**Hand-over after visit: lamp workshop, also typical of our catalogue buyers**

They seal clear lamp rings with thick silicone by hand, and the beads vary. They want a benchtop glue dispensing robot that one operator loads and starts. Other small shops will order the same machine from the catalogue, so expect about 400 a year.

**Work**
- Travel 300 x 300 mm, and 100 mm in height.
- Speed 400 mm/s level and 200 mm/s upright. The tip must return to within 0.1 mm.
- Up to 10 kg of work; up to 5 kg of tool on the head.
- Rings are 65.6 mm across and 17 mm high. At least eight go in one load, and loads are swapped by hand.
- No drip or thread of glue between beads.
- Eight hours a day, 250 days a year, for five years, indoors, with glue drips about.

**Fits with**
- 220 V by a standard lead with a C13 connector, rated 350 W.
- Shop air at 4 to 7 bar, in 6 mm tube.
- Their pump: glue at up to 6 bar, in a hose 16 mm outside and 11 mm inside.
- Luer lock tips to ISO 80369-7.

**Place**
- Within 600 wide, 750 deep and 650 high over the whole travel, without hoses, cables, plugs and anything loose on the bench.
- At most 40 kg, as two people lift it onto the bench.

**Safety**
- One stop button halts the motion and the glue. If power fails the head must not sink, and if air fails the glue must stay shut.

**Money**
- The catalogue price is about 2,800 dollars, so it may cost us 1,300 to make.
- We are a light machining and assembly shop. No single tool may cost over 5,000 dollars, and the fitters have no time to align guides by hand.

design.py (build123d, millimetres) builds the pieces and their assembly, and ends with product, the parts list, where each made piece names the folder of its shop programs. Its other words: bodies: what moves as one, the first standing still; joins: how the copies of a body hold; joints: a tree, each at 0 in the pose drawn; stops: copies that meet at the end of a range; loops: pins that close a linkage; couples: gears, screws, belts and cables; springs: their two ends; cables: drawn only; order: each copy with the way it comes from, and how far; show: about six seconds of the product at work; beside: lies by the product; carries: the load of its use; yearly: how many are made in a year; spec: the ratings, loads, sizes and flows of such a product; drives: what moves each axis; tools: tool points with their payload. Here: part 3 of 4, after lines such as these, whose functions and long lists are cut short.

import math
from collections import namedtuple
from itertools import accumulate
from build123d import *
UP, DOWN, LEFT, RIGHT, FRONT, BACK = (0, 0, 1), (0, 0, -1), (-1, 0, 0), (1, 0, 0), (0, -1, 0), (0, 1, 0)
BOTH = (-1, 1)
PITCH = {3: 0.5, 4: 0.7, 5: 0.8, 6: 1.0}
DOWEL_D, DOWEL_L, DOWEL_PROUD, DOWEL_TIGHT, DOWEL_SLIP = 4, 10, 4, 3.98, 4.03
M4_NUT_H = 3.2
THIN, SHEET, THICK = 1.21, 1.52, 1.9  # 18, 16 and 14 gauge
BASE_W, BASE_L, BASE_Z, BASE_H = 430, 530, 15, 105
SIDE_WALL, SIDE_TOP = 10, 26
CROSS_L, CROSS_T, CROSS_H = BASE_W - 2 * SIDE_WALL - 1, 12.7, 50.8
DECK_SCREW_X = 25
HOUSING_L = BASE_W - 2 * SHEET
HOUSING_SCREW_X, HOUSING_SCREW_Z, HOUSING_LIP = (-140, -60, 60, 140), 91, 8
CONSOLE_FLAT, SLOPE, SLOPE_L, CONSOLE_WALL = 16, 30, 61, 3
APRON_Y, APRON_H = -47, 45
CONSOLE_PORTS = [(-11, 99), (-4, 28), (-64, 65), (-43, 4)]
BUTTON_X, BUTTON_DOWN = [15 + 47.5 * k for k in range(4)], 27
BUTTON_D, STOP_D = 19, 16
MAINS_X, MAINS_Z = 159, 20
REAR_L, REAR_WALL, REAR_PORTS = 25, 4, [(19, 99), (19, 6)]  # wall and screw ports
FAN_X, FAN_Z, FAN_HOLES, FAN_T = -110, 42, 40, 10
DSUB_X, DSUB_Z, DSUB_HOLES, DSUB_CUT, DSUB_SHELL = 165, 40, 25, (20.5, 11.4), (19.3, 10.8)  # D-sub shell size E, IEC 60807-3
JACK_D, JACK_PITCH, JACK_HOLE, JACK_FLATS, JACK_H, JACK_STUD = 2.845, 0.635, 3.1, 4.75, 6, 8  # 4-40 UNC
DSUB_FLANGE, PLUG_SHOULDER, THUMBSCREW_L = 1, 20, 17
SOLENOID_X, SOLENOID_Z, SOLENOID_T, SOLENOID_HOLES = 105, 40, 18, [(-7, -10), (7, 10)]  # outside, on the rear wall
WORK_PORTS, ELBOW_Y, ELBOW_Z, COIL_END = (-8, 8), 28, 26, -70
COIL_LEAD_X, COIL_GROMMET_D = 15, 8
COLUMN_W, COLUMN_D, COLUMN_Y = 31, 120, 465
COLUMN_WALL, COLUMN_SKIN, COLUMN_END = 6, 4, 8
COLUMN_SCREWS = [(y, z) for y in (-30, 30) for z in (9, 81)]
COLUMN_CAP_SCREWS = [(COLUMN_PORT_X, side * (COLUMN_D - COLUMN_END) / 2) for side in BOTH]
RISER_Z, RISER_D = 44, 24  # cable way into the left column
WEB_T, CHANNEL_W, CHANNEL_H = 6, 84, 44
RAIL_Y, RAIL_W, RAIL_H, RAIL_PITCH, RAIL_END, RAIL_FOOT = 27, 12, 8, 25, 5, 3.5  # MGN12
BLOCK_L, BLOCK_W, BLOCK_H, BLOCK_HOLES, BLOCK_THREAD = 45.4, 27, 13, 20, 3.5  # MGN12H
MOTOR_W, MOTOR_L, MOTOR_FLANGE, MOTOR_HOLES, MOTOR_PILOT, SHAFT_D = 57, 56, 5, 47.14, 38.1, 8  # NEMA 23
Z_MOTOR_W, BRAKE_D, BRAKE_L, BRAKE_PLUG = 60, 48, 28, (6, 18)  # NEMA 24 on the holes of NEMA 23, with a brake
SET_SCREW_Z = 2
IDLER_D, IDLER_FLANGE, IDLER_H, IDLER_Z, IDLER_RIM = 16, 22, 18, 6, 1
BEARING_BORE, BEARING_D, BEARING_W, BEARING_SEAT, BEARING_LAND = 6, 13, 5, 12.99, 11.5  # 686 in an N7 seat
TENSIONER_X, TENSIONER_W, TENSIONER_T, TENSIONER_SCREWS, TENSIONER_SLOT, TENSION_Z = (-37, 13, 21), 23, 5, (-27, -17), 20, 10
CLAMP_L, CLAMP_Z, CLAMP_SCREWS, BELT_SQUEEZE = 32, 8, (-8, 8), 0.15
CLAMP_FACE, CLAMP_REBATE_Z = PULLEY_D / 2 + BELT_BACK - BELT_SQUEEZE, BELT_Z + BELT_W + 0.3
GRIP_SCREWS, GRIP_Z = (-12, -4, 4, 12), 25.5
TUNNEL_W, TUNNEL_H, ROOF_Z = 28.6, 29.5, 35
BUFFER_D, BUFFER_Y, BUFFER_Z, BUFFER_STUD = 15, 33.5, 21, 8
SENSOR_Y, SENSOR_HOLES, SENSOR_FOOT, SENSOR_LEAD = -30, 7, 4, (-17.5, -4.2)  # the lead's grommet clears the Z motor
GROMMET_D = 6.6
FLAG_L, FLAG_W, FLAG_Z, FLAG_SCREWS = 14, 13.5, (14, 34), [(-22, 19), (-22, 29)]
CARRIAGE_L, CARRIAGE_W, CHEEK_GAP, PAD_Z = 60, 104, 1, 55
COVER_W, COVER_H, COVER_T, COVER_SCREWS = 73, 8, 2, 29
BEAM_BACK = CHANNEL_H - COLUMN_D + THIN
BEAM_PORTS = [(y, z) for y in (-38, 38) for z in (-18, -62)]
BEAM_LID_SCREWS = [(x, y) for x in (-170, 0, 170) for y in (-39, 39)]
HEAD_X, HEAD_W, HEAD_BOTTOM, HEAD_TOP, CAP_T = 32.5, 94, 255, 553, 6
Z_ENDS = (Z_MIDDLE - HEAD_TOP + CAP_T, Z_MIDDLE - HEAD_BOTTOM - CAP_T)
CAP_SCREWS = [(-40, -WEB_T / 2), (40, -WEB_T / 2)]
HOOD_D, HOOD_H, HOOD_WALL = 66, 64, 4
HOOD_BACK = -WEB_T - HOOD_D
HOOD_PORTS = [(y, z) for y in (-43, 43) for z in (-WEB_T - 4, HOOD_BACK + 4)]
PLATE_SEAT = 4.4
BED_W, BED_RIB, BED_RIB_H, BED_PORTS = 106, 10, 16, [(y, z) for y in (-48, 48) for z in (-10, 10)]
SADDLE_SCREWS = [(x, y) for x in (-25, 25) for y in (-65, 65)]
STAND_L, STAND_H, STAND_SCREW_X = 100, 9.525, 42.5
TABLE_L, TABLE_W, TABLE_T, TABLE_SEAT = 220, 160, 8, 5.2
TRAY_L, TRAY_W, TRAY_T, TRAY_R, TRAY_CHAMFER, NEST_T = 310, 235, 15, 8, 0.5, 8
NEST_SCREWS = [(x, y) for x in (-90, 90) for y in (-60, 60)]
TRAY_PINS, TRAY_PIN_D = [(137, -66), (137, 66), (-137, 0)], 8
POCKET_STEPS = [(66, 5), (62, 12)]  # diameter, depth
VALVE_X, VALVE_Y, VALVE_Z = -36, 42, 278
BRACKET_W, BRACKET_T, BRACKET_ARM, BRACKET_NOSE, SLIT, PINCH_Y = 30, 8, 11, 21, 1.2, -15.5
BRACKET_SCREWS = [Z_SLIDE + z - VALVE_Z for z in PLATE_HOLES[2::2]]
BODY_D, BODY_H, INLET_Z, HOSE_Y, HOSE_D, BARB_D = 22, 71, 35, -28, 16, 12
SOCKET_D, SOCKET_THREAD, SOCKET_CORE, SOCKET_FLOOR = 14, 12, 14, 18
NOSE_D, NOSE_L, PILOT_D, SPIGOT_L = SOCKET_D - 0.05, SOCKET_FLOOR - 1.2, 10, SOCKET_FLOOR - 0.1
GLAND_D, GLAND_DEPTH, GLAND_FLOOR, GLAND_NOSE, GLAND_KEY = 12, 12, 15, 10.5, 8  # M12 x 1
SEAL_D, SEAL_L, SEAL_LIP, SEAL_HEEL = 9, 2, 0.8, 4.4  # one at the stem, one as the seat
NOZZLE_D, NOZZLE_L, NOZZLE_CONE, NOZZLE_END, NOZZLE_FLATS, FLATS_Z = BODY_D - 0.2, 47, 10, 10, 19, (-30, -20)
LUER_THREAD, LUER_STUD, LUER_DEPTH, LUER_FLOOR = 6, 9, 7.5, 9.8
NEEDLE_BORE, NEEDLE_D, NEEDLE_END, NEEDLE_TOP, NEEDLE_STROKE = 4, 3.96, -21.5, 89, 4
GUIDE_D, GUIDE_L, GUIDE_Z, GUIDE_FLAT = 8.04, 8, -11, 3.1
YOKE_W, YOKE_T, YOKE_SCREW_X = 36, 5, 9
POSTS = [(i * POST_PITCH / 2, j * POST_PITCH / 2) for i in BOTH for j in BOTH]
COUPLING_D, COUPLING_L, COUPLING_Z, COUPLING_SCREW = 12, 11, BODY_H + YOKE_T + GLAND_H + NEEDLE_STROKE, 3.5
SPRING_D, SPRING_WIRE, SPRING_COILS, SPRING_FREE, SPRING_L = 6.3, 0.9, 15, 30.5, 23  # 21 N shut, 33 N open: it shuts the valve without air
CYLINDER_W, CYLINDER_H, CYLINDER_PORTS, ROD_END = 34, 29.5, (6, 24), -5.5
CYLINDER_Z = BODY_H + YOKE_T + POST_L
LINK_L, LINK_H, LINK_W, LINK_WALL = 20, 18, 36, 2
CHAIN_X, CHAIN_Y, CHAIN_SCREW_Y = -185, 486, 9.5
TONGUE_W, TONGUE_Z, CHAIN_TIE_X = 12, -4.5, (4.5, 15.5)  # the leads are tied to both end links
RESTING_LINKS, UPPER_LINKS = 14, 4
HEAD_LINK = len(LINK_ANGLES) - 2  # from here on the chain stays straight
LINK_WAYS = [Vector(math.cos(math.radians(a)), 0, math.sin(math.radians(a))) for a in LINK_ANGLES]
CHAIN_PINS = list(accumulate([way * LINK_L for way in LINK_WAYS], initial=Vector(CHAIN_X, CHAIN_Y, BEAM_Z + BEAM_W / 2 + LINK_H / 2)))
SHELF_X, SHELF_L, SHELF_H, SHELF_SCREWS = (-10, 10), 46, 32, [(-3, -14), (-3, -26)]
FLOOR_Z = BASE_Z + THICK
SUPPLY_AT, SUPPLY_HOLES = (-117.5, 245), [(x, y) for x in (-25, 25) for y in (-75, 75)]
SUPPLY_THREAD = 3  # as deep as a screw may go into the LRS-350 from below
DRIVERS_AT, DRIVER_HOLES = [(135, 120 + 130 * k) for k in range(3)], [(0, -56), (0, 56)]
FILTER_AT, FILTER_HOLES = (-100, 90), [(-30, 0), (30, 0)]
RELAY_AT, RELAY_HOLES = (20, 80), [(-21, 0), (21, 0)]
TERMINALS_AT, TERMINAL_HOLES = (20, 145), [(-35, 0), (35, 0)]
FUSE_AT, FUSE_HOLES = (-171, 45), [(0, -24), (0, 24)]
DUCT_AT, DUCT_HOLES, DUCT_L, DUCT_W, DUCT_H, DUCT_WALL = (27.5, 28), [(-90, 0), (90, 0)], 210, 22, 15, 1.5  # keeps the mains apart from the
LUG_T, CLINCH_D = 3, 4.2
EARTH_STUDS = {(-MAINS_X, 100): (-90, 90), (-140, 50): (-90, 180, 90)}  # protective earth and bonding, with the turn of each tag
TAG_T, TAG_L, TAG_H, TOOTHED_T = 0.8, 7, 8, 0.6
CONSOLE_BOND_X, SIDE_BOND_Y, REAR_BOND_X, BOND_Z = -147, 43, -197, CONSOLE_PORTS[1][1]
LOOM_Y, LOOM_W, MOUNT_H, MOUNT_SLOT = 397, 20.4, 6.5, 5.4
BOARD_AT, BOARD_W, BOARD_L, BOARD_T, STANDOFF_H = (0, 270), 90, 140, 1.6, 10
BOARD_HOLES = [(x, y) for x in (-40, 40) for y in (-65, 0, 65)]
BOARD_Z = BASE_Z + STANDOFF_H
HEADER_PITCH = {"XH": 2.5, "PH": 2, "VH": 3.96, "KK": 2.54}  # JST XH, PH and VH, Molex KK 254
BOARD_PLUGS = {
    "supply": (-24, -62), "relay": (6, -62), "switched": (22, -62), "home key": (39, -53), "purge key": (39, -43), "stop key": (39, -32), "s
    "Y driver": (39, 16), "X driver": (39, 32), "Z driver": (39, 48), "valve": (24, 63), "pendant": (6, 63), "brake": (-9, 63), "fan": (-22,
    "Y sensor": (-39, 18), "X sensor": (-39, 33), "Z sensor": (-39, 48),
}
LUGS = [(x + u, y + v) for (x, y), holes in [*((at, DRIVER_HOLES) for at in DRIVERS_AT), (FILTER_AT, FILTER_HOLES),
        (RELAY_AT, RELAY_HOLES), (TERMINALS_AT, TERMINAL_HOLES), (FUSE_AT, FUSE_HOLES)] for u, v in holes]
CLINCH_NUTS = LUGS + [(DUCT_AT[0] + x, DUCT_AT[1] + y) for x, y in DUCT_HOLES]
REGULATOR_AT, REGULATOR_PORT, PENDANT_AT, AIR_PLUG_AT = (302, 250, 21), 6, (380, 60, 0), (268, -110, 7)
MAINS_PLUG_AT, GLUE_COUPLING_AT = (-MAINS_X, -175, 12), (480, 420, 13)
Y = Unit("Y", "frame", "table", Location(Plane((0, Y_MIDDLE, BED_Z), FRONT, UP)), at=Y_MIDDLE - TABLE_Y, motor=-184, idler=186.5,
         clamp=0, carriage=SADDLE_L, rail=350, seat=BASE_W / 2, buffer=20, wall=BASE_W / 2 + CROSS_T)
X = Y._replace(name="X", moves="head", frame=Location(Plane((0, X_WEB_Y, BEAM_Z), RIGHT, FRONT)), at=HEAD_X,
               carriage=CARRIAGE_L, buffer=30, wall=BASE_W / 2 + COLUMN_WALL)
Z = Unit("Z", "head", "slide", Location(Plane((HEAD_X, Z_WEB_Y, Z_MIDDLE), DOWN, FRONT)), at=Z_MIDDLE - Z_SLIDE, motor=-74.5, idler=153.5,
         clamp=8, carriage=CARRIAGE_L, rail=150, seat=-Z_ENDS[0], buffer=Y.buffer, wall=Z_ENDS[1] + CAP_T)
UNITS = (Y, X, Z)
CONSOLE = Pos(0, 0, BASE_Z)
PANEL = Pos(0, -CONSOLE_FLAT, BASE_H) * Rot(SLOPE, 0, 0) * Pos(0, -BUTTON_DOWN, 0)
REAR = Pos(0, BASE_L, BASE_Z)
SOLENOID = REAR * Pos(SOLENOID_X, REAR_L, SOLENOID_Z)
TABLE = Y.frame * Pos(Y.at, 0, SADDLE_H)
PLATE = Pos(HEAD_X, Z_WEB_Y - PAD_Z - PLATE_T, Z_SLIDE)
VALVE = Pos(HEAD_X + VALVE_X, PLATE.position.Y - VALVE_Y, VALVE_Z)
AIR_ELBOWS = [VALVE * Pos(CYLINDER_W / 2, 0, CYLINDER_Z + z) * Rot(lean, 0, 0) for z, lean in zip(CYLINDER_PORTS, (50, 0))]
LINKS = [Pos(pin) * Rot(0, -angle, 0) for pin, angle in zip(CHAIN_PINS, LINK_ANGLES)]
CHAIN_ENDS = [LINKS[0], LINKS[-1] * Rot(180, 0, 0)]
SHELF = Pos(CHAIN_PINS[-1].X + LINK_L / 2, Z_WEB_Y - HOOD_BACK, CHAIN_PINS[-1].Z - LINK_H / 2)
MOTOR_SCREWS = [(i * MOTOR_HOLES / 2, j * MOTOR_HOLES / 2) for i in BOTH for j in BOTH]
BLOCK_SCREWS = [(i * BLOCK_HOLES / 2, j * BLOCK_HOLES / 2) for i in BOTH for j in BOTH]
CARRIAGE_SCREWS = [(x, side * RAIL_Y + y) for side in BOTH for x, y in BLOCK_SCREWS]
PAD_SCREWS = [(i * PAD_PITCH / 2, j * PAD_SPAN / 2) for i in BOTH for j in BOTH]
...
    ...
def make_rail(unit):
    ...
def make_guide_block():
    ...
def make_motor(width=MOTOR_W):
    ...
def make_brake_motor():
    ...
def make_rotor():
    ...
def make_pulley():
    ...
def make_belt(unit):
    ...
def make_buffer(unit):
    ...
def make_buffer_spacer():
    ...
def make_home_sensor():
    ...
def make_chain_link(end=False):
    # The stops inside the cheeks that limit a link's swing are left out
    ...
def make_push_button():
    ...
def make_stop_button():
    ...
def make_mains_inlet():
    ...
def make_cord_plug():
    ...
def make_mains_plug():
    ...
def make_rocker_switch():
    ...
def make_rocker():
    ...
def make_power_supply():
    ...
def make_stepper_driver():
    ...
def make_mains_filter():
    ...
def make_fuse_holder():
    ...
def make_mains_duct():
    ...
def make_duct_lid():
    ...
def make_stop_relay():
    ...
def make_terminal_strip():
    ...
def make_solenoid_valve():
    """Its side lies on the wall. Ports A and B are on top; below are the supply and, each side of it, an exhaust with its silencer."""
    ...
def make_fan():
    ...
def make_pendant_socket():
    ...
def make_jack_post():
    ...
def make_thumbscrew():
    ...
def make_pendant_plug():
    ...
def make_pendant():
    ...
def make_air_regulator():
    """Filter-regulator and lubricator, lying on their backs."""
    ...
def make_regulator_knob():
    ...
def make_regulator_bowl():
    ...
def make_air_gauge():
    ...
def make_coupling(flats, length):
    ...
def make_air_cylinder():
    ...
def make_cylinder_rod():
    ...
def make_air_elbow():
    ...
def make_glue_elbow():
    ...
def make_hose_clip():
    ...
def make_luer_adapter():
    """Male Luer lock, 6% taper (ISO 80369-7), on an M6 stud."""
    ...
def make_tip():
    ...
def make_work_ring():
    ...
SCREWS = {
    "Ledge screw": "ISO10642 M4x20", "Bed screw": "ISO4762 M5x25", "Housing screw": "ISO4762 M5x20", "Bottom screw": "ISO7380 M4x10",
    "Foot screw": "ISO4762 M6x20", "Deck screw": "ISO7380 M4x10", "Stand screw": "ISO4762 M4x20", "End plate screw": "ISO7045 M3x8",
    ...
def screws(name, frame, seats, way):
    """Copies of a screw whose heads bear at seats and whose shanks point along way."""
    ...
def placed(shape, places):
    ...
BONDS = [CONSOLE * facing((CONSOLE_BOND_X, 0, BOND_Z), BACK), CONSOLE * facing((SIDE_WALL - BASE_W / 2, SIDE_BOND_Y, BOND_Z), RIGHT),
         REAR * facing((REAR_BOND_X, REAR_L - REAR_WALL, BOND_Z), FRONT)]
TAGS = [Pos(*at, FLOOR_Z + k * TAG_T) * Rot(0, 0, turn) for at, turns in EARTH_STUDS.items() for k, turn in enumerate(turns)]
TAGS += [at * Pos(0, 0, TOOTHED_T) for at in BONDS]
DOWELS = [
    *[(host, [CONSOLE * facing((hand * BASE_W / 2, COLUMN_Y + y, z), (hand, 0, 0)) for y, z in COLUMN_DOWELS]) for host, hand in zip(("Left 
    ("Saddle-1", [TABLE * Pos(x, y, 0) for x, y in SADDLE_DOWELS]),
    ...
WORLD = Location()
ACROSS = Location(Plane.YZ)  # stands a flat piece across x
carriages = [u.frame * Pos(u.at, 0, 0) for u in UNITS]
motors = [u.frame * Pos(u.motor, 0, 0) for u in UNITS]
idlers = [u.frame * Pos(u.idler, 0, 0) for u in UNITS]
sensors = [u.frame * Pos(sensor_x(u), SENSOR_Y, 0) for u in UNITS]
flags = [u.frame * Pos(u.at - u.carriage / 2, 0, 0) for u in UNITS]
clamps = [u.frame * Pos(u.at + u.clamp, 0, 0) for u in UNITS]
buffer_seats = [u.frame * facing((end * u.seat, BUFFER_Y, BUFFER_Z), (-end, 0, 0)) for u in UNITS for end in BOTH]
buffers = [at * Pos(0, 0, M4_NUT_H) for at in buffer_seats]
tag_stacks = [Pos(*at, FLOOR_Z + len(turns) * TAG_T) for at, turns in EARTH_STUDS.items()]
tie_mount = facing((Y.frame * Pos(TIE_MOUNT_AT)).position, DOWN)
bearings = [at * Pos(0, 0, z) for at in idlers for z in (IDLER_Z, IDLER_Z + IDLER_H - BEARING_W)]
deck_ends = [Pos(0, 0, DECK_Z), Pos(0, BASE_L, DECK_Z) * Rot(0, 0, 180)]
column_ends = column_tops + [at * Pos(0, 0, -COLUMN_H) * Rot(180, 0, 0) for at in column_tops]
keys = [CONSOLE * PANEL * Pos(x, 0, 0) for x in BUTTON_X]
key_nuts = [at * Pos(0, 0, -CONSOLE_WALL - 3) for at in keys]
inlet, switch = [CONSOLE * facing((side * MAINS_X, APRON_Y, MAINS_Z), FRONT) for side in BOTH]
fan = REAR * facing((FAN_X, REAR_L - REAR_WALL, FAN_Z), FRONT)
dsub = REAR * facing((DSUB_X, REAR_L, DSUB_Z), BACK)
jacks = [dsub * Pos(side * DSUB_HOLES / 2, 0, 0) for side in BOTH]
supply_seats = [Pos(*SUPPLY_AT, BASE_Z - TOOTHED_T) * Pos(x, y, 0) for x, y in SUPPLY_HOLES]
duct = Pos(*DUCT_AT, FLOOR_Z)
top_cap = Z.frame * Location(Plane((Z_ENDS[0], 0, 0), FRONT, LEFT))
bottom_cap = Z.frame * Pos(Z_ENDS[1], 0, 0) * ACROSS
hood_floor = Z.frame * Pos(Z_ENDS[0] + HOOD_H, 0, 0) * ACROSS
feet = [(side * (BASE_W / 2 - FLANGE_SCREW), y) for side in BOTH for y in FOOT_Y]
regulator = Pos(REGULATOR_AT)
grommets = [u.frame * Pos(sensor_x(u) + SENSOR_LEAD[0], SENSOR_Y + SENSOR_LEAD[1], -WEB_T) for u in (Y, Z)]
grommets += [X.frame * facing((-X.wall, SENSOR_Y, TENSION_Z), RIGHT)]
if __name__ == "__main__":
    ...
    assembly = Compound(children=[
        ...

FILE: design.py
        *placed(make_foot(), [Pos(x, y, BASE_Z) for x, y in feet]),  # Foot
        *screws("Foot screw", WORLD, [(x, y, BASE_Z - 7) for x, y in feet], UP),  # Foot screw
        CONSOLE * make_console(),  # Console-1
        *placed(make_console_cap(), [CONSOLE * Pos(x, 0, 0) * ACROSS for x in (-BASE_W / 2, HOUSING_L / 2)]),  # Console cap
        *[s for end in BOTH for s in screws("Console cap screw", CONSOLE, [(end * BASE_W / 2, y, z) for y, z in CONSOLE_PORTS], (-end, 0, 0))],  # Console cap screw
        REAR * make_rear_housing(),  # Rear housing-1
        *placed(make_rear_cap(), [REAR * Pos(x, 0, 0) * ACROSS for x in (-BASE_W / 2, HOUSING_L / 2)]),  # Rear cap
        *[s for end in BOTH for s in screws("Rear cap screw", REAR, [(end * BASE_W / 2, y, z) for y, z in REAR_PORTS], (-end, 0, 0))],  # Rear cap screw
        *screws("Housing screw", CONSOLE, [(x, CROSS_T, HOUSING_SCREW_Z) for x in HOUSING_SCREW_X], FRONT),  # Housing screw
        *screws("Housing screw", REAR, [(x, -CROSS_T, HOUSING_SCREW_Z) for x in HOUSING_SCREW_X], BACK),  # Housing screw

        *placed(make_push_button(), keys[:2]),  # Push button
        keys[2] * make_stop_button(),  # Stop button-1
        keys[3] * make_push_button(),  # Start button-1
        *placed(make_nut(BUTTON_D, 22, 3), key_nuts[:2] + key_nuts[3:]),  # Button nut
        key_nuts[2] * make_nut(STOP_D, 19, 3),  # Stop button nut-1
        inlet * make_mains_inlet(),  # Mains inlet-1
        inlet * make_cord_plug(),  # Cord plug-1
        Pos(MAINS_PLUG_AT) * make_mains_plug(),  # Mains plug-1
        switch * make_rocker_switch(),  # Mains switch-1
        switch * make_rocker(),  # Rocker-1
        fan * make_fan(),  # Fan-1
        *screws("Fan screw", fan, [(i * FAN_HOLES / 2, j * FAN_HOLES / 2, FAN_T) for i in BOTH for j in BOTH], DOWN),  # Fan screw
        dsub * make_pendant_socket(),  # Pendant socket-1
        *placed(make_jack_post(), [at * Pos(0, 0, DSUB_FLANGE) for at in jacks]),  # Jack post
        *placed(make_nut(JACK_D, JACK_FLATS, 2), [at * Pos(0, 0, -REAR_WALL - 2) for at in jacks]),  # Jack nut
        dsub * make_pendant_plug(),  # Pendant plug-1
        *placed(make_thumbscrew(), [at * Pos(0, 0, PLUG_SHOULDER) for at in jacks]),  # Plug thumbscrew
        SOLENOID * make_solenoid_valve(),  # Solenoid valve-1
        *screws("Solenoid screw", SOLENOID, [(x, SOLENOID_T, z) for x, z in SOLENOID_HOLES], FRONT),  # Solenoid screw
        REAR * facing((COIL_LEAD_X, REAR_L - REAR_WALL, SOLENOID_Z), BACK) * make_grommet(COIL_GROMMET_D, 4.5, REAR_WALL),  # Rear grommet-1

        Pos(*SUPPLY_AT, FLOOR_Z) * make_power_supply(),  # Power supply-1
        *screws("Supply screw", WORLD, [at.position for at in supply_seats], UP),  # Supply screw
        *placed(make_stepper_driver(), [Pos(*at, FLOOR_Z) for at in DRIVERS_AT]),  # Stepper driver
        Pos(*FILTER_AT, FLOOR_Z) * make_mains_filter(),  # Mains filter-1
        Pos(*RELAY_AT, FLOOR_Z) * make_stop_relay(),  # Stop relay-1
        Pos(*TERMINALS_AT, FLOOR_Z) * make_terminal_strip(),  # Terminal strip-1
        Pos(*FUSE_AT, FLOOR_Z) * make_fuse_holder(),  # Fuse holder-1
        duct * make_mains_duct(),  # Wiring duct-1
        *screws("Duct screw", duct, [(x, y, DUCT_WALL) for x, y in DUCT_HOLES], DOWN),  # Duct screw
        duct * Pos(0, 0, DUCT_H) * make_duct_lid(),  # Duct lid-1
        *placed(make_clinch_nut(), [facing((x, y, BASE_Z), DOWN) for x, y in CLINCH_NUTS]),  # Clinch nut
        *screws("Lug screw", WORLD, [(x, y, FLOOR_Z + LUG_T) for x, y in LUGS], DOWN),  # Lug screw
        *placed(ring(CLINCH_D, 3, 0, STANDOFF_H), [Pos(*BOARD_AT, BASE_Z) * Pos(x, y, 0) for x, y in BOARD_HOLES]),  # Standoff
        Pos(*BOARD_AT, BOARD_Z) * make_motion_board(),  # Motion board-1
        *screws("Board screw", Pos(*BOARD_AT, BOARD_Z), [(x, y, BOARD_T) for x, y in BOARD_HOLES], DOWN),  # Board screw
        *placed(ring(4, 0, 0, 10), [Pos(*at, BASE_Z) for at in EARTH_STUDS]),  # Earth stud
        *placed(make_earth_tag(), TAGS),  # Earth tag
        *placed(ring(8, 4.3, 0, TOOTHED_T), tag_stacks + BONDS + [at * Pos(0, 0, TOOTHED_T + TAG_T) for at in BONDS] + supply_seats),  # Earth lock washer
        *placed(make_nut(4, 7, M4_NUT_H), [at * Pos(0, 0, TOOTHED_T) for at in tag_stacks]),  # Earth nut
        *[s for at in BONDS for s in screws("Bond screw", at, [(0, 0, 2 * TOOTHED_T + TAG_T)], DOWN)],  # Bond screw
        tie_mount * make_tie_mount(),  # Tie mount-1
        *screws("Mount screw", tie_mount, [(0, 0, 2)], DOWN),  # Mount screw
        tie_mount * make_cable_tie(LOOM_W, MOUNT_SLOT, MOUNT_H + 5),  # Loom cable tie-1

        Y.frame * make_y_bed(),  # Y bed-1
        *[s for end in BOTH for s in screws("Bed screw", Y.frame, [(end * Y.wall, y, z) for y, z in BED_PORTS], (-end, 0, 0))],  # Bed screw
        Pos(-BASE_W / 2, COLUMN_Y, BASE_Z) * make_left_column(),  # Left column-1
        Pos(BASE_W / 2, COLUMN_Y, BASE_Z) * make_right_column(),  # Right column-1
        *[s for end in BOTH for s in screws("Column screw", CONSOLE, [(end * X.wall, COLUMN_Y + y, z) for y, z in COLUMN_SCREWS], (-end, 0, 0))],  # Column screw
        *placed(make_column_cap(), column_ends),  # Column cap
        *[s for at in column_ends for s in screws("Column cap screw", at, [(x, y, SHEET) for x, y in COLUMN_CAP_SCREWS], DOWN)],  # Column cap screw
        X.frame * make_beam(),  # Beam-1
        *[s for end in BOTH for s in screws("Beam screw", X.frame, [(end * X.wall, y, z) for y, z in BEAM_PORTS], (-end, 0, 0))],  # Beam screw
        X.frame * Pos(0, 0, BEAM_BACK - THIN) * make_beam_lid(),  # Beam lid-1
        *screws("Beam lid screw", X.frame, [(x, y, BEAM_BACK - THIN) for x, y in BEAM_LID_SCREWS], UP),  # Beam lid screw
        X.frame * Pos(0, 0, CHANNEL_H) * make_x_cover(),  # X cover-1
        *screws("Cover screw", X.frame, [(x, y, CHANNEL_H + COVER_H) for x, y in X_COVER_SCREWS], DOWN),  # Cover screw
        Z.frame * make_z_housing(),  # Z housing-1
        *screws("Head screw", carriages[1], [(x, y, PAD_Z + WEB_T) for x, y in PAD_SCREWS], DOWN),  # Head screw
        *placed(make_dowel(DOWEL_D, DOWEL_L), [at * Pos(0, 0, DOWEL_PROUD - DOWEL_L) for host, pair in DOWELS for at in pair]),  # Dowel
        *placed(make_grommet(GROMMET_D, 3.4, WEB_T), grommets),  # Lead grommet
        CONSOLE * facing((-X.wall, COLUMN_Y, RISER_Z), RIGHT) * make_grommet(RISER_D, 20.5, COLUMN_WALL + SIDE_WALL),  # Riser grommet-1
        Pos(-BASE_W / 2, COLUMN_Y, BASE_Z) * facing((0, *COLUMN_WINDOW[:2]), LEFT) * make_edge_trim(COLUMN_WINDOW[2], COLUMN_WALL),  # Column grommet-1
        Z.frame * Pos(Z_ENDS[0], 0, 0) * Pos(*HOOD_WINDOW[:2], HOOD_BACK) * make_edge_trim(HOOD_WINDOW[2], HOOD_WALL),  # Hood grommet-1

        *placed(make_rail(Y), [u.frame * Pos(0, side * RAIL_Y, 0) for u in (Y, X) for side in BOTH]),  # Long rail
        *placed(make_rail(Z), [Z.frame * Pos(0, side * RAIL_Y, 0) for side in BOTH]),  # Short rail
        *[s for u in (Y, X) for s in screws("Long rail screw", u.frame, [(x, side * RAIL_Y, RAIL_FOOT) for side in BOTH for x in rail_screws(u)], DOWN)],  # Long rail screw
        *screws("Short rail screw", Z.frame, [(x, side * RAIL_Y, RAIL_FOOT) for side in BOTH for x in rail_screws(Z)], DOWN),  # Short rail screw
        *placed(make_guide_block(), [at * Pos(0, side * RAIL_Y, 0) for at in carriages for side in BOTH]),  # Guide block
        *placed(make_motor(), [at * Pos(0, 0, -WEB_T) for at in motors[:2]]),  # Motor
        *placed(make_rotor(), [at * Pos(0, 0, -WEB_T) for at in motors[:2]]),  # Rotor
        motors[2] * Pos(0, 0, -WEB_T) * make_brake_motor(),  # Brake motor-1
        motors[2] * Pos(0, 0, -WEB_T) * make_rotor(),  # Brake rotor-1
        *[s for at in motors for s in screws("Motor screw", at, [(x, y, -WEB_T - MOTOR_FLANGE) for x, y in MOTOR_SCREWS], UP)],  # Motor screw
        *placed(make_pulley(), motors),  # Pulley
        *[s for at in motors for turn in (0, 90) for s in screws("Pulley screw", at * Rot(0, 0, turn), [(8.5, 0, SET_SCREW_Z)], LEFT)],  # Pulley screw
        *placed(make_belt(Y), motors[:2]),  # Long belt
        motors[2] * make_belt(Z),  # Short belt-1
        *placed(make_tensioner(), idlers),  # Tensioner
        *[s for at in idlers for s in screws("Tensioner screw", at, [(x, 0, TENSIONER_T) for x in TENSIONER_SCREWS], DOWN)],  # Tensioner screw
        *screws("Y draw screw", Y.frame, [(Y.wall, 0, TENSION_Z)], LEFT),  # Y draw screw
        *[s for u in (X, Z) for s in screws("Draw screw", u.frame, [(u.wall, 0, TENSION_Z)], LEFT)],  # Draw screw
        *placed(make_idler(), [at * Pos(0, 0, IDLER_Z) for at in idlers]),  # Idler
        *placed(make_idler_pin(), [at * Pos(0, 0, IDLER_Z) for at in idlers]),  # Idler pin
        *placed(make_idler_spacer(), [at * Pos(0, 0, IDLER_Z + BEARING_W) for at in idlers]),  # Idler spacer
        *placed(ring(8.2, BEARING_BORE, 0, BEARING_W), bearings),  # Inner ring
        *placed(ring(BEARING_D, 8.6, 0, BEARING_W), bearings),  # Outer ring
        carriages[0] * make_saddle(),  # Saddle-1
        *placed(make_carriage(), carriages[1:]),  # Carriage
        *[s for at in carriages for s in screws("Block screw", at, [(x, y, ROOF_Z) for x, y in CARRIAGE_SCREWS], DOWN)],  # Block screw
        *placed(make_belt_clamp(), clamps),  # Belt clamp

        *screws("Saddle clamp screw", clamps[0], [(x, 0, ROOF_Z) for x in CLAMP_SCREWS], DOWN),  # Saddle clamp screw
        *[s for at in clamps[1:] for s in screws("Carriage clamp screw", at, [(x, 0, ROOF_Z) for x in CLAMP_SCREWS], DOWN)],  # Carriage clamp screw
        *placed(make_clamp_cover(), [at * facing((0, CLAMP_FACE + THICK, 0), FRONT) for at in clamps]),  # Clamp cover
        *[s for at in clamps for s in screws("Grip screw", at, [(x, CLAMP_FACE + THICK, GRIP_Z) for x in GRIP_SCREWS], FRONT)],  # Grip screw
        *placed(make_buffer(Y), buffers[:2] + buffers[4:]),  # Buffer
        buffers[2] * make_buffer(X),  # Home buffer-1
        buffers[3] * make_buffer(X),  # Long buffer-1
        *placed(make_nut(4, 7, M4_NUT_H), buffer_seats),  # Buffer nut
        Z.frame * facing((Z_ENDS[1], BUFFER_Y, BUFFER_Z), LEFT) * make_buffer_spacer(),  # Buffer spacer-1
        *placed(make_home_sensor(), sensors),  # Home sensor
        *[s for at in sensors for s in screws("Sensor screw", at, [(0, side * SENSOR_HOLES / 2, SENSOR_FOOT) for side in BOTH], DOWN)],  # Sensor screw
        *placed(make_home_flag(), flags),  # Home flag
        *[s for at in flags for s in screws("Flag screw", at, [(-THIN, y, z) for y, z in FLAG_SCREWS], RIGHT)],  # Flag screw

        *placed(make_cover_stand(), deck_ends),  # Cover stand
        *[s for at in deck_ends for s in screws("Stand screw", at, [(side * DECK_SCREW_X, CROSS_T / 2, STAND_H) for side in BOTH], DOWN)],  # Stand screw
        deck_ends[0] * make_y_cover(),  # Y cover-1
        *placed(make_y_end_plate(), [at * facing((0, 0, 0), FRONT) for at in deck_ends]),  # Y end plate
        *[s for at in deck_ends for s in screws("End plate screw", at, [(x, -SHEET, z) for x, z in END_PLATE_SCREWS], BACK)],  # End plate screw
        TABLE * make_table_plate(),  # Table plate-1
        *screws("Table screw", TABLE, [(x, y, TABLE_T - TABLE_SEAT) for x, y in SADDLE_SCREWS], DOWN),  # Table screw
        TABLE * Pos(0, 0, TABLE_T) * make_tray_nest(),  # Tray nest-1
        *screws("Nest screw", TABLE, [(x, y, TABLE_T + NEST_T) for x, y in NEST_SCREWS], DOWN),  # Nest screw
        *placed(make_grooved_pin(), [TABLE * Pos(x, y, TABLE_T) for x, y in TRAY_PINS]),  # Tray pin
        TABLE * Pos(0, 0, TABLE_T + NEST_T) * make_tray(),  # Tray-1
        TABLE * Pos(0, 0, TABLE_T + NEST_T + TRAY_T - POCKET_STEPS[0][1]) * make_work_ring(),  # Work ring-1

        top_cap * make_z_top_cap(),  # Z top cap-1
        *screws("Top cap screw", top_cap, [(x, y, CAP_T) for x, y in HOOD_PORTS + CAP_SCREWS], DOWN),  # Top cap screw
        bottom_cap * make_z_bottom_cap(),  # Z bottom cap-1
        *screws("Bottom cap screw", bottom_cap, [(x, y, CAP_T) for x, y in CAP_SCREWS], DOWN),  # Bottom cap screw
        Z.frame * Pos(0, 0, CHANNEL_H) * make_z_cover(),  # Z cover-1
        *screws("Cover screw", Z.frame, [(x, y, CHANNEL_H + COVER_H) for x, y in Z_COVER_SCREWS], DOWN),  # Cover screw
        Z.frame * Pos(Z_ENDS[0], 0, 0) * make_motor_hood(),  # Motor hood-1
        hood_floor * make_hood_floor(),  # Hood floor-1
        *screws("Hood floor screw", hood_floor, [(x, y, SHEET) for x, y in HOOD_PORTS], DOWN),  # Hood floor screw
        SHELF * make_chain_shelf(),  # Chain shelf-1
        *screws("Shelf screw", SHELF, [(x, THICK, z) for x, z in SHELF_SCREWS], FRONT),  # Shelf screw
        *placed(make_clinch_nut(), [SHELF * facing(at, DOWN) for at in SHELF_NUTS]),  # Shelf nut
        *placed(make_chain_link(), LINKS[1:-1]),  # Chain link
        *placed(make_chain_link(end=True), CHAIN_ENDS),  # Chain end
        *[s for at in CHAIN_ENDS for s in screws("Chain screw", at, [(LINK_L / 2, side * CHAIN_SCREW_Y, LINK_WALL - LINK_H / 2) for side in BOTH], DOWN)],  # Chain screw
        *placed(make_cable_tie(TONGUE_W, TONGUE_Z, 2.5), [at * Pos(x, 0, 0) for at, x in zip(CHAIN_ENDS, CHAIN_TIE_X)]),  # Chain cable tie

        PLATE * make_tool_plate(),  # Tool plate-1
        *screws("Tool plate screw", PLATE, [(y, PLATE_SEAT, x) for x, y in PAD_SCREWS], BACK),  # Tool plate screw
        VALVE * make_valve_bracket(),  # Valve bracket-1
        *screws("Bracket screw", VALVE, [(0, VALVE_Y - BRACKET_T, z) for z in BRACKET_SCREWS], BACK),  # Bracket screw
        *screws("Pinch screw", VALVE, [(BRACKET_W / 2 - 4, PINCH_Y, BRACKET_ARM / 2)], LEFT),  # Pinch screw
        VALVE * make_valve_body(),  # Valve body-1
        VALVE * Pos(0, 0, GUIDE_Z) * make_needle_guide(),  # Needle guide-1
        VALVE * Pos(0, 0, -(NOSE_L + SOCKET_FLOOR) / 2) * make_o_ring(11, 1.5),  # Nozzle seal-1
        VALVE * make_nozzle(),  # Nozzle-1
        VALVE * Pos(0, 0, (LUER_STUD + LUER_FLOOR) / 2 - NOZZLE_L) * make_o_ring(3, 1),  # Luer seal-1
        VALVE * Pos(0, 0, -NOZZLE_L) * make_luer_adapter(),  # Luer adapter-1
        VALVE * Pos(0, 0, -NOZZLE_L) * make_tip(),  # Tip-1
        VALVE * facing((0, 0, BODY_H - GLAND_FLOOR), DOWN) * make_lip_seal(),  # Needle seal-1
        VALVE * Pos(0, 0, -SOCKET_FLOOR - SEAL_L) * make_lip_seal(),  # Needle seal-2
        VALVE * Pos(0, 0, BODY_H) * make_valve_yoke(),  # Valve yoke-1
        *screws("Yoke screw", VALVE, [(side * YOKE_SCREW_X, VALVE_Y - BRACKET_T / 2, BODY_H + YOKE_T) for side in BOTH], DOWN),  # Yoke screw
        VALVE * Pos(0, 0, BODY_H + YOKE_T) * make_gland(),  # Gland-1
        *placed(make_valve_post(), [VALVE * Pos(x, y, BODY_H + YOKE_T) for x, y in POSTS]),  # Valve post
        *screws("Post screw", VALVE, [(x, y, BODY_H) for x, y in POSTS], UP),  # Post screw
        VALVE * make_needle(),  # Needle-1
        VALVE * Pos(0, 0, COUPLING_Z - SPRING_L) * make_valve_spring(),  # Valve spring-1
        VALVE * Pos(0, 0, COUPLING_Z) * make_rod_coupling(),  # Rod coupling-1
        VALVE * Pos(0, 0, COUPLING_Z + COUPLING_L) * make_nut(4, 7, 2.2),  # Rod lock nut-1
        *screws("Needle screw", VALVE, [(0, -NEEDLE_D / 2 - 4, COUPLING_Z + COUPLING_SCREW)], BACK),  # Needle screw
        VALVE * Pos(0, 0, CYLINDER_Z) * make_air_cylinder(),  # Air cylinder-1
        VALVE * Pos(0, 0, CYLINDER_Z) * make_cylinder_rod(),  # Cylinder rod-1
        *screws("Cylinder screw", VALVE, [(x, y, CYLINDER_Z + CYLINDER_H - 6) for x, y in POSTS], DOWN),  # Cylinder screw
        *placed(make_air_elbow(), AIR_ELBOWS),  # Air elbow
        VALVE * Pos(0, 0, INLET_Z) * make_glue_elbow(),  # Glue elbow-1
        VALVE * Pos(0, HOSE_Y, INLET_Z) * ring(HOSE_D, BARB_D - 0.05, 7, 32),  # Hose end-1
        VALVE * Pos(0, HOSE_Y, INLET_Z + 19) * make_hose_clip(),  # Hose clip-1

        Pos(PENDANT_AT) * make_pendant(),  # Pendant-1
        regulator * make_air_regulator(),  # Air regulator-1
        regulator * facing((26, 0, 0), RIGHT) * make_regulator_knob(),  # Regulator knob-1
        *placed(make_regulator_bowl(), [regulator * facing((-16, y, 0), LEFT) for y in (0, -44)]),  # Regulator bowl
        regulator * Pos(0, 0, 26) * make_air_gauge(),  # Air gauge-1
        facing(AIR_PLUG_AT, FRONT) * make_coupling(14, 36),  # Air plug-1
        facing(GLUE_COUPLING_AT, BACK) * make_coupling(26, 44),  # Glue coupling-1
    ])


# Cables
WIRE_D, MAINS_WIRE_Z, WIRE_Z, LEAD_Z = 2.4, 52, 56, 59


def point(frame, *at):
    return (frame * Pos(*at)).position


def heading(frame, way):
    return list(point(frame, *way) - frame.position)


def path(body, d, corners, loose=False):
    """Points and directions along straight runs whose corners are bent to 3.5 diameters, or as wide as they can be where it lies loose."""
    corners = [Vector(c) for c in corners]
    corners = [b for a, b in zip([None, *corners], corners) if a is None or (b - a).length > 0.01]
    ways = [(b - a).normalized() for a, b in zip(corners, corners[1:])]
    through = [[body, list(corners[0]), list(ways[0])]]
    for last, corner, following, before, after in zip(corners, corners[1:], corners[2:], ways, ways[1:]):
        room = 0.48 * min((corner - last).length, (following - corner).length)
        reach = room if loose else 3.5 * d * math.tan(math.radians(before.get_angle(after)) / 2)
        if reach > 0.01:
            through += [[body, list(corner - before * reach), list(before)], [body, list(corner + after * reach), list(after)]]
    return through + [[body, list(corners[-1]), list(ways[-1])]]


def cable(d, finish, *corners, loose=False):
    return {"d": d, "finish": finish, "through": path("frame", d, corners, loose)}


def wire(d, colour, start, end, z, *via):
    """A lead inside the base: from each terminal to the height z, and level between them by way of via."""
    level = [(*start[-1][:2], z), *((x, y, z) for x, y in via), (*end[-1][:2], z)]
    return cable(d, colour + " plastic", *start, *level, *end[::-1])


def terminal(at, x, y, z):
    return [(at[0] + x, at[1] + y, FLOOR_Z + z)]


def supply(k):
    """Terminals 0 to 8: L, N, earth, three of 0 V, three of 24 V."""
    return terminal(SUPPLY_AT, -42.75 + 9.5 * k, -101, 18)


def strip(k, y):
    """Ways 0 to 2 are bridged for 0 V, ways 3 to 5 for the switched 24 V."""
    return terminal(TERMINALS_AT, -25 + 10 * k, y, 12)


def driver(k, y):
    return terminal(DRIVERS_AT[k], -43, y, 18)


def board(name, aside=0):
    x, y = BOARD_PLUGS[name]
    return terminal(BOARD_AT, x + aside, y, BOARD_Z + BOARD_T - FLOOR_Z)


def apron(x, z, level=MAINS_WIRE_Z):
    """From a tab of the inlet or the switch up over the console's upstand."""
    return [(x, APRON_Y + 24, BASE_Z + MAINS_Z + z), (x, APRON_Y + 31.5, BASE_Z + MAINS_Z + z), (x, -9, level)]


def key(k, z, aside=0):
    """From the back of a button along its axis, down to the height z."""
    reach = (point(CONSOLE * PANEL, 0, 0, 0).Z - z) / math.cos(math.radians(SLOPE))
    return [tuple(point(CONSOLE * PANEL, BUTTON_X[k] + aside, 0, -depth)) for depth in (30, reach)]


def tag(k):
    return [tuple(point(TAGS[k], TAG_L, 0, TAG_H))]


def fuse(side):
    return terminal(FUSE_AT, 0, 16 * side, 12)


def filter_inlet(x):
    return terminal(FILTER_AT, x, -27, 14) + terminal(FILTER_AT, x, -27, MAINS_WIRE_Z - FLOOR_Z)


def ducted(colour, start, lane, end):
    """A mains lead from the left of the base through the duct, in lane 0 to 3, to the switch."""
    y = DUCT_AT[1] + 4 * lane - 6
    low = [(DUCT_AT[0] + side * (DUCT_L / 2 + 4), y, FLOOR_Z + DUCT_H / 2) for side in BOTH]
    return cable(WIRE_D, colour + " plastic", *start, (start[-1][0], y, start[-1][2]), *low, (end[-1][0], y, end[-1][2]), *end[::-1])


def coil_lead(colour, aside):
    """From the board past the Y motor, and through the rear grommet to the solenoid's coil."""
    end = point(SOLENOID, COIL_END, SOLENOID_T / 2 - aside, 0)
    x = COIL_LEAD_X + aside
    return wire(1.5, colour, board("valve", aside), [tuple(end)], end.Z, (45 + aside, 400), (45 + aside, 495), (x, 535), (x, end.Y))


def fan_lead(colour, aside):
    """From the top of its plug under the loom, and down to the fan."""
    x, z = FAN_X + 22 + aside, FAN_LEAD_Z + 6
    end = [(x, REAR_Y - REAR_WALL - FAN_T, FAN_LEAD_Z), (x, 500, FAN_LEAD_Z), (x, 470, z)]
    return wire(1.5, colour, board("fan", aside), end, z, (aside - 22, 350 + aside), (x, 420 + aside))


def riser(k, x):
    """From x through the tie under the Y bed, and through the left side into the column: lead k of five."""
    aside = (-8.2, -4, 1.2, 5.4, 8.5)[k]
    corners = [(x, LOOM_Y, LEAD_Z), (-150 + 12 * k, LOOM_Y, LEAD_Z), (-150 + 12 * k, COLUMN_Y, LEAD_Z), (RISER_X, COLUMN_Y, LEAD_Z), (RISER_X, COLUMN_Y, 150)]
    return [Vector(at) + Vector(0, aside, 0) for at in corners]


def to_head(d, corners, y, ends):
    """Up the column, through the beam's notch and the chain, into the motor hood."""
    start = CHAIN_PINS[0] + Vector(0, y, 0)
    fixed = path("frame", d, [*corners, (RISER_X, start.Y, 320), (RISER_X, start.Y, 408), (-198, start.Y, start.Z), start])
    carried = [[link_body(k), list(CHAIN_PINS[k] + LINK_WAYS[k] * LINK_L / 2 + Vector(0, y, 0)), list(LINK_WAYS[k])] for k in range(RESTING_LINKS - 1, len(LINKS) - 1)]
    return {"d": d, "finish": "black rubber", "through": fixed + carried + path("head", d, [*(CHAIN_PINS[-1] + Vector(x, y, 0) for x in (LINK_L / 2, -5)), *ends])}


def link_body(k):
    return "frame" if k < RESTING_LINKS else "head" if k >= HEAD_LINK else f"chain link {k}"


def arch(start, shift, tail):
    """Along the glue hose's free arch, from the valve to the bench."""
    points = [("slide", (49.5, 258, 484), (0.67, 0, 0.74)), ("frame", (295, 258, 584), RIGHT), ("frame", (480, 290, 380), (0, 0.1, -1)), ("frame", (480, 310, 110), DOWN)]
    return [*start, *([body, list(Vector(at) + Vector(shift)), list(way)] for body, at, way in points), *tail]


def air_tube(k):
    elbow, port, side = AIR_ELBOWS[k], point(SOLENOID, WORK_PORTS[k], ELBOW_Y, ELBOW_Z), 4.5 * k
    start = [["slide", list(point(elbow, 13, 0, 11)), heading(elbow, UP)]]
    tail = path("frame", 4, [(450 - side, 400, 3), (450 - side, 626 - 2 * side, 3), (port.X, 626 - 2 * side, port.Z), port], loose=True)
    return {"d": 4, "finish": "white plastic", "through": arch(start, (-2, 11 + side, -9), tail)}


POLES, FAN_LEAD_Z = (("red", -1.25), ("black", 1.25)), BASE_Z + FAN_Z - 15
RISER_X = -BASE_W / 2 - 17
REAR_Y, AIR_PORT, AIR_X = BASE_L + REAR_L, point(SOLENOID, 0, ELBOW_Y, -ELBOW_Z), REGULATOR_AT[0] + REGULATOR_PORT
HOSE_TOP = point(VALVE, 0, HOSE_Y, INLET_Z + 32)
Y_SOCKET, X_SOCKET, Z_SOCKET = point(Y.frame, Y.motor + 8, -31.2, -50), point(X.frame, X.motor - 8, -31.2, -48), point(Z.frame, Z.motor - 4, -32.7, -56)
BRAKE_SOCKET = point(Z.frame, Z.motor + BRAKE_PLUG[0], 0, -WEB_T - MOTOR_L - BRAKE_L - 5)
Y_HOME, Z_HOME = [point(u.frame, sensor_x(u) + SENSOR_LEAD[0], SENSOR_Y + SENSOR_LEAD[1], 6) for u in (Y, Z)]
X_HOME = point(X.frame, sensor_x(X) - 21, SENSOR_Y, TENSION_Z)

# Earth:  inlet and supply share a stud on the bottom panel; a second stud bonds console, left side and rear housing, where
#         toothed washers cut through the anodising. The other members are earthed by their screws, on masked seats.
# Rails:  220 V, 2 A: C14 inlet, 4 A fuse just behind it, two-pole rocker, filter, supply; to and from the rocker in a duct of its own.
#         24 V, 14.6 A from the supply: motion board (0.5 A with the fan and the relay's coil).
#         Switched 24 V, 9.4 A peak, from the relay's 30 A contact to the terminal strip: three drivers and, by a 1 A fuse, solenoid and brake.
#         5 V, 0.5 A and 3.3 V from the board's regulators: home sensors, driver inputs, pendant, processor.
# Loads:  Y, X and Z motors (3 A a phase): drivers 1 to 3 (4.2 A), 4 x 0.75 mm2; Z by way of the left column and the chain.
#         Y, X and Z home sensors: the board's sensor inputs, three cores beside each motor lead.
#         Z brake (5 W, two cores beside the Z motor's lead) and solenoid (3 W): a transistor each on the board.
#         Fan (1.5 W), keys and pendant: a plug each on the board.
# Stop:   the button has two closed contacts. One feeds the coil of the relay behind drivers, solenoid and brake; the other enables the board's
#         valve output. When either opens, the board shuts the valve, steps the axes to rest and sets the brake. A capacitor across the coil
#         holds the relay for that time, and then it cuts the drivers. The board sees a welded
#         contact on the switched rail, and grounds the relay's coil again only when the start key is pressed.
CABLES = [
    cable(7, "black rubber", MAINS_PLUG_AT, (-MAINS_X, -155, 12), (-MAINS_X, -115, BASE_Z + MAINS_Z), (-MAINS_X, APRON_Y - 50, BASE_Z + MAINS_Z)),
    wire(WIRE_D, "brown", apron(-MAINS_X - 7, -3), fuse(1), MAINS_WIRE_Z, (-MAINS_X - 7, 35)),
    ducted("brown", fuse(-1) + terminal(FUSE_AT, 0, -23, 28), 0, apron(MAINS_X - 8.5, -5)),
    ducted("blue", apron(-MAINS_X + 7, -3), 2, apron(MAINS_X + 5.5, -5)),
    ducted("brown", filter_inlet(-8), 1, apron(MAINS_X - 5.5, 5)),
    ducted("blue", filter_inlet(8), 3, apron(MAINS_X + 8.5, 5)),
    wire(WIRE_D, "brown", terminal(FILTER_AT, -8, 27, 14), supply(0), WIRE_Z),
    wire(WIRE_D, "blue", terminal(FILTER_AT, 8, 27, 14), supply(1), WIRE_Z),
    wire(WIRE_D, "green", apron(-MAINS_X, 4, WIRE_Z), tag(0), WIRE_Z),
    wire(WIRE_D, "green", tag(1), supply(2), WIRE_Z - 4),
    *[wire(WIRE_D, "green", tag(2 + k), tag(5 + k), BASE_Z + BOND_Z, *via) for k, via in enumerate(([], [], [(REAR_BOND_X + TAG_L, 110)]))],
    wire(WIRE_D, "red", supply(8), terminal(RELAY_AT, -10, 8, 26), WIRE_Z),
    wire(WIRE_D, "red", terminal(RELAY_AT, 10, 8, 26), strip(3, -6), WIRE_Z),
    wire(WIRE_D, "black", supply(5), strip(0, -6), WIRE_Z - 4),
    wire(1.5, "red", board("relay", -HEADER_PITCH["PH"] / 2), key(2, WIRE_Z + 7, -4), WIRE_Z + 7, (10, 60)),
    wire(1.5, "red", key(2, WIRE_Z + 4, 4), terminal(RELAY_AT, 10, -8, 26), WIRE_Z + 4, (BUTTON_X[2] + 4, 45)),
    wire(1.5, "black", terminal(RELAY_AT, -10, -8, 26), board("relay", HEADER_PITCH["PH"] / 2), WIRE_Z + 4),
    wire(WIRE_D, "red", supply(6), board("supply", -2.5), WIRE_Z + 4),
    wire(WIRE_D, "black", supply(4), board("supply", 2.5), WIRE_Z + 7),
    wire(WIRE_D, "red", strip(5, -6), board("switched", -HEADER_PITCH["VH"] / 2), WIRE_Z + 2),
    *[wire(WIRE_D, "red", strip(5 - k, 6), driver(k, -35), 54) for k in range(3)],
    *[wire(WIRE_D, "black", strip(2 - k, 6), driver(k, -40), 51) for k in range(3)],
    *[wire(3, "grey", board(f"{u.name} driver"), driver(k, 25), 48) for k, u in enumerate(UNITS)],
    *[wire(3, "grey", key(k, WIRE_Z + 7.5), board(f"{name} key"), WIRE_Z + 7.5, (40 + 20 * k, 60)) for k, name in enumerate(("home", "purge", "stop", "start"))],
    *[coil_lead(colour, x) for colour, x in POLES],
    *[fan_lead(colour, x) for colour, x in POLES],
    wire(4, "grey", board("pendant"), [(DSUB_X, REAR_Y - 10, BASE_Z + DSUB_Z)], BASE_Z + DSUB_Z, (DSUB_X, 480)),
    cable(5, "black rubber", *driver(0, -20), (92, 100, 62), (60, 150, 62), (60, 350, 62), (Y_SOCKET.X, 360, 52), (Y_SOCKET.X, 410, Y_SOCKET.Z), Y_SOCKET),
    cable(5, "black rubber", *driver(1, -20), (92, 230, LEAD_Z), *riser(1, 76), (RISER_X, X_SOCKET.Y + 5, 300), (RISER_X, X_SOCKET.Y, X_SOCKET.Z), X_SOCKET),
    to_head(5, [*driver(2, -20), (92, 360, LEAD_Z), *riser(2, 92)], -3.2, [(Z_SOCKET.X, CHAIN_Y - 3.2, 534), Z_SOCKET]),
    cable(3, "black rubber", *board("Y sensor"), (-39, 288, 63), (-38, Y_HOME.Y - 20, 63), (Y_HOME.X, Y_HOME.Y, 63), Y_HOME),
    cable(3, "black rubber", *board("X sensor"), (-39, 303, LEAD_Z - 4), *riser(0, -28), (RISER_X, X_HOME.Y, 300), (RISER_X, X_HOME.Y, X_HOME.Z), X_HOME),
    to_head(3, [*board("Z sensor"), (-39, 318, LEAD_Z - 8), *riser(3, -16)], 1.2,
            [(Z_HOME.X, CHAIN_Y + 1.2, 538), (Z_HOME.X, 450, 536), (Z_HOME.X, 410, Z_HOME.Z), Z_HOME]),
    to_head(3, [*board("brake"), (-9, 333, LEAD_Z - 12), *riser(4, -9)], 4.4, [(BRAKE_SOCKET.X, CHAIN_Y + 4.4, 538), BRAKE_SOCKET]),
    cable(6, "black rubber", (DSUB_X, REAR_Y + 42, BASE_Z + DSUB_Z), (DSUB_X, 660, BASE_Z + DSUB_Z), (280, 660, 20), (280, 400, 4),
          (PENDANT_AT[0] + 15, 320, 14), (PENDANT_AT[0] + 15, PENDANT_AT[1] + 115, 14), loose=True),
    # Air, all outside the base: mains, regulator, solenoid valve, and along the hose to both ends of the cylinder
    cable(6, "white plastic", AIR_PLUG_AT, (AIR_PLUG_AT[0], -70, 7), (AIR_X, 130, 21), (AIR_X, REGULATOR_AT[1] - 80, 21), loose=True),
    cable(6, "white plastic", (AIR_X, REGULATOR_AT[1] + 36, 21), (AIR_X, 640, 26), (AIR_PORT.X, 640, AIR_PORT.Z), AIR_PORT, loose=True),
    air_tube(0),
    air_tube(1),
    # Glue, from the pump's coupling to the valve
    {"d": HOSE_D, "finish": "#e4e6ee plastic", "through": arch([["slide", list(HOSE_TOP), list(UP)]], (0, 0, 0), [["frame", list(GLUE_COUPLING_AT), list(BACK)]])},
]


# Pieces
def made(material, finish, *names):
    return {name: {"folder": name.lower().replace(" ", "_"), "material": material, "finish": finish} for name in names}


def bought(name, material, finish, grams, *threads, **more):
    return {"bought": name, "material": material, "finish": finish, "grams": grams, **({"threads": list(threads)} if threads else {}), **more}


def thread(male, d, start, end, pitch=None):
    start, end = [(0, 0, at) if isinstance(at, (int, float)) else at for at in (start, end)]
    return {"male": male, "d": d, "pitch": pitch or PITCH[d], "from": start, "to": end}


MALE, FEMALE = True, False
ANODISED, ORANGE = "#c9ccd6 anodised aluminium", "#f59a1b plastic"
MOTOR = "stepper motor NEMA 23 57 x 56, 1.8 deg, 3 A, 1.2 N m"
BRAKE_MOTOR = "stepper motor NEMA 24 60 x 56, 1.8 deg, 3 A, 1.6 N m, with power-off brake 24 V 5 W, 1.5 N m"
GUIDE = "linear guide MGN12H, rail and ball block"
CHAIN = "cable drag chain 14 x 28, R 38"
CYLINDER = "compact air cylinder SDA 20 x 10, double acting, with an M4 stud"
SWITCH = "lit rocker switch KCD4, two-pole, 250 V 16 A"
AIR_SET = "filter, regulator and lubricator AFC2000 with gauge"
PIECES = {
    **made("aluminium 6063-T6", ANODISED, "Left side", "Right side", "Console", "Rear housing", "Left column", "Right column", "Beam", "Y bed",
           "Z housing", "Motor hood", "X cover", "Z cover", "Y cover", "Carriage", "Saddle"),
    **made("aluminium 6061-T6", ANODISED, "Cross member", "Cover stand", "Table plate", "Tool plate", "Z top cap", "Z bottom cap", "Belt clamp", "Idler",
           "Valve bracket", "Valve yoke", "Valve body", "Valve post"),
    **made("aluminium 5052-H32", ANODISED, "Deck", "Column cap", "Beam lid", "Hood floor"),
    **made("steel DC01", "zinc steel", "Bottom panel", "Clamp cover", "Home flag", "Chain shelf"),
    **made("steel DC01", "dark grey paint", "Console cap", "Rear cap"),
    **made("mild steel S235", "zinc steel", "Tensioner"),
    **made("stainless steel 304", "stainless steel", "Y end plate"),
    **made("stainless steel 303", "stainless steel", "Idler spacer", "Nozzle", "Gland", "Rod coupling"),
    **made("alloy steel 42CrMo4", "blackened steel", "Idler pin"),
    **made("stainless steel 420", "stainless steel", "Needle"),
    **made("brass C360", "brass", "Needle guide"),
    **made("spring steel", "zinc steel", "Valve spring"),
    **made("phenolic laminate", ORANGE, "Tray", "Tray nest"),
    **made("FR4", "green plastic", "Motion board"),
    **{name: {"bought": size, "finish": "zinc steel"} for name, size in SCREWS.items()},
    **{name: {"bought": size} for name, size in {
        "Inner ring": "BEARING 686", "Outer ring": "BEARING 686", "Clinch nut": "CLINCH M3", "Standoff": "STANDOFF M3x10", "Earth stud": "STUD M4x10",
        "Shelf nut": "CLINCH M3", "Earth nut": "ISO4032 M4", "Buffer nut": "ISO4032 M4", "Rod lock nut": "ISO4035 M4", "Dowel": "ISO2338 4x10"}.items()},
    **{name: {"bought": f"ORING {size}", "material": "FKM"} for name, size in {"Nozzle seal": "11x1.5", "Luer seal": "3x1"}.items()},
    "Needle seal": bought("spring-energised PTFE lip seal 4 x 9 x 2", "PTFE", "white plastic", 0.2),
    "Tray pin": bought("half-length grooved pin DIN 1472 8 x 12", "steel", "steel", 4.5),
    "Motor": bought(MOTOR, "steel", "black paint", 540),
    "Rotor": bought(MOTOR, "steel", "steel", 180),
    "Brake motor": bought(BRAKE_MOTOR, "steel", "black paint", 850),
    "Brake rotor": bought(BRAKE_MOTOR, "steel", "steel", 180),
    "Long rail": bought(GUIDE, "steel", "steel", 220),
    "Short rail": bought(GUIDE, "steel", "steel", 90),
    "Guide block": bought(GUIDE, "steel", "steel", 54, *[thread(FEMALE, 3, (x, y, BLOCK_H), (x, y, BLOCK_H - BLOCK_THREAD)) for x, y in BLOCK_SCREWS]),
    "Pulley": bought("timing pulley HTD 3M, 20 teeth, bore 8", "aluminium", "aluminium", 15,
                     thread(FEMALE, 4, (9, 0, SET_SCREW_Z), (3.5, 0, SET_SCREW_Z)), thread(FEMALE, 4, (0, 9, SET_SCREW_Z), (0, 3.5, SET_SCREW_Z))),
    "Long belt": bought("timing belt HTD 801-3M-15", "rubber", "black rubber", 30),
    "Short belt": bought("timing belt HTD 516-3M-15", "rubber", "black rubber", 19),
    "Buffer": bought("urethane rubber buffer 15 x 20, 90 Shore A, on an M4 stud", "rubber", "black rubber", 6, thread(MALE, 4, 0, -BUFFER_STUD)),
    **{name: bought("urethane rubber buffer 15 x 30, 90 Shore A, on an M4 stud", "rubber", finish, 8, thread(MALE, 4, 0, -BUFFER_STUD))
       for name, finish in (("Home buffer", "#d8455a plastic"), ("Long buffer", "black rubber"))},
    "Buffer spacer": bought("hexagon spacer M4 x 75, male and female", "steel", "zinc steel", 25,
                            thread(MALE, 4, 0, -CAP_T), thread(FEMALE, 4, sum(Z_ENDS), sum(Z_ENDS) - BUFFER_STUD)),
    "Home sensor": bought("slotted optical sensor EE-SX674, 5 to 24 V, with plug", "PBT-GF30", "black plastic", 5),
    "Chain link": bought(CHAIN, "PA6-GF30", "#33363d plastic", 6),
    "Chain end": bought(CHAIN, "PA6-GF30", "#33363d plastic", 5),
    "Foot": bought("rubber foot 25 x 15", "rubber", "black rubber", 8),
    "Push button": bought("metal push button 19 mm, 24 V 2 A", "stainless steel", "stainless steel", 18, thread(MALE, BUTTON_D, 0, -16, 1)),
    "Start button": bought("push button 19 mm with green ring lamp, 24 V 2 A", "stainless steel", "#2fae7d plastic", 18, thread(MALE, BUTTON_D, 0, -16, 1)),
    "Stop button": bought("emergency stop button 16 mm, latching, two normally closed contacts, 5 A", "PC", "#e0202c plastic", 20, thread(MALE, STOP_D, 0, -14, 1)),
    "Button nut": bought("panel nut M19 x 1", "brass", "steel", 3, thread(FEMALE, BUTTON_D, 0, 3, 1)),
    "Stop button nut": bought("panel nut M16 x 1", "brass", "steel", 3, thread(FEMALE, STOP_D, 0, 3, 1)),
    "Mains inlet": bought("mains inlet IEC 60320 C14, snap-in, 250 V 10 A", "PA6 V0", "black plastic", 9),
    "Cord plug": bought("cord connector IEC 60320 C13, 250 V 10 A", "PVC", "black plastic", 25),
    "Mains plug": bought("mains plug, three pins, 250 V 10 A", "PVC", "black plastic", 35),
    "Mains switch": bought(SWITCH, "PA6 V0", "black plastic", 12),
    "Rocker": bought(SWITCH, "PC", "#f0401c plastic", 2),
    "Power supply": bought("enclosed power supply LRS-350-24, 220 V to 24 V 14.6 A", "aluminium", "aluminium", 760,
                           *[thread(FEMALE, 4, (x, y, 0), (x, y, SUPPLY_THREAD)) for x, y in SUPPLY_HOLES]),
    "Stepper driver": bought("microstepping driver DM542, 24 V 4.2 A", "aluminium", "black paint", 230),
    "Mains filter": bought("mains filter 250 V 6 A, potted, with shrouded terminals", "PBT-GF30 V0", "black plastic", 90),
    "Fuse holder": bought("covered chassis fuse holder with fuse 5 x 20, 250 V T4 A", "PA6 V0", "black plastic", 10),
    "Wiring duct": bought("wiring duct 22 x 15 with its lid", "PVC", "grey plastic", 22),
    "Duct lid": bought("wiring duct 22 x 15 with its lid", "PVC", "grey plastic", 8),
    "Stop relay": bought("power relay, coil 24 V 1 W with diode, AgSnO2 contact 30 A for capacitive loads; 1000 uF 35 V in series with 10 ohm across the coil",
                         "PBT-GF30 V0", "black plastic", 39),
    "Terminal strip": bought("barrier terminal strip, six ways, 25 A, with two three-way bridges", "PA6 V0", "black plastic", 40),
    "Earth tag": bought("earth ring terminal M4, angled", "brass", "brass", 1),
    "Earth lock washer": bought("toothed lock washer DIN 6798 M4", "steel", "zinc steel", 0.2),
    "Lead grommet": bought("rubber grommet 3.4 x 6.6", "rubber", "black rubber", 0.3),
    "Riser grommet": bought("rubber grommet 20.5 x 24", "rubber", "black rubber", 3),
    "Rear grommet": bought("rubber grommet 4.5 x 8", "rubber", "black rubber", 0.4),
    "Column grommet": bought("rubber edge grommet strip for a 6 mm wall", "rubber", "black rubber", 3),
    "Hood grommet": bought("rubber edge grommet strip for a 4 mm wall", "rubber", "black rubber", 1),
    "Tie mount": bought("screw-on cable tie mount 15 x 10", "PA6", "white plastic", 0.8),
    "Loom cable tie": bought("cable tie 3.6 x 140", "PA6", "black plastic", 0.3, flexible=True),
    "Chain cable tie": bought("cable tie 3.6 x 100", "PA6", "black plastic", 0.3, flexible=True),
    "Fan": bought("fan 50 x 10, 24 V 1.5 W", "PBT-GF30", "black plastic", 20),
    "Pendant socket": bought("D-sub socket, 9 ways", "steel", "steel", 7),
    "Pendant plug": bought("D-sub plug, 9 ways, with hood", "ABS", "grey plastic", 20),
    "Jack post": bought("D-sub jack post 4-40 UNC", "brass", "steel", 1,
                        thread(MALE, JACK_D, 0, -JACK_STUD, JACK_PITCH), thread(FEMALE, JACK_D, JACK_H, 0.8, JACK_PITCH)),
    "Jack nut": bought("nut 4-40 UNC", "brass", "steel", 0.2, thread(FEMALE, JACK_D, 0, 2, JACK_PITCH)),

    "Plug thumbscrew": bought("D-sub thumbscrew 4-40 UNC", "steel", "steel", 4, thread(MALE, JACK_D, 6 - THUMBSCREW_L, -THUMBSCREW_L, JACK_PITCH)),
    "Pendant": bought("teach pendant, 320 x 240 display, 5 V 1 W", "ABS", "#737b96 plastic", 420),
    "Solenoid valve": bought("5/2 solenoid valve 4V110-06, 24 V 3 W, with push-in elbows (P 6 mm, A and B 4 mm) and two silencers", "aluminium", "aluminium", 160),
    "Air regulator": bought(AIR_SET, "aluminium", "#c6c8b0 paint", 380),
    "Regulator knob": bought(AIR_SET, "ABS", "black plastic", 20),
    "Regulator bowl": bought(AIR_SET, "PC", "clear", 25),
    "Air gauge": bought(AIR_SET, "steel", "chrome", 50),
    "Air plug": bought("quick coupling plug for 6 mm tube", "brass", "steel", 20),
    "Glue coupling": bought("hose coupling G1/2 for 16 mm hose", "brass", "brass", 90),
    "Air cylinder": bought(CYLINDER, "aluminium", ANODISED, 70, *[thread(FEMALE, 5, (CYLINDER_W / 2, 0, z), (CYLINDER_W / 2 - 5, 0, z)) for z in CYLINDER_PORTS]),
    "Cylinder rod": bought(CYLINDER, "steel", "chrome", 16, thread(MALE, 4, ROD_END, NEEDLE_TOP - CYLINDER_Z)),
    "Air elbow": bought("push-in swivel elbow M5 for 4 mm tube", "brass", "#d8d8d4 plastic", 5, thread(MALE, 5, (0, 0, 0), (-3.5, 0, 0))),
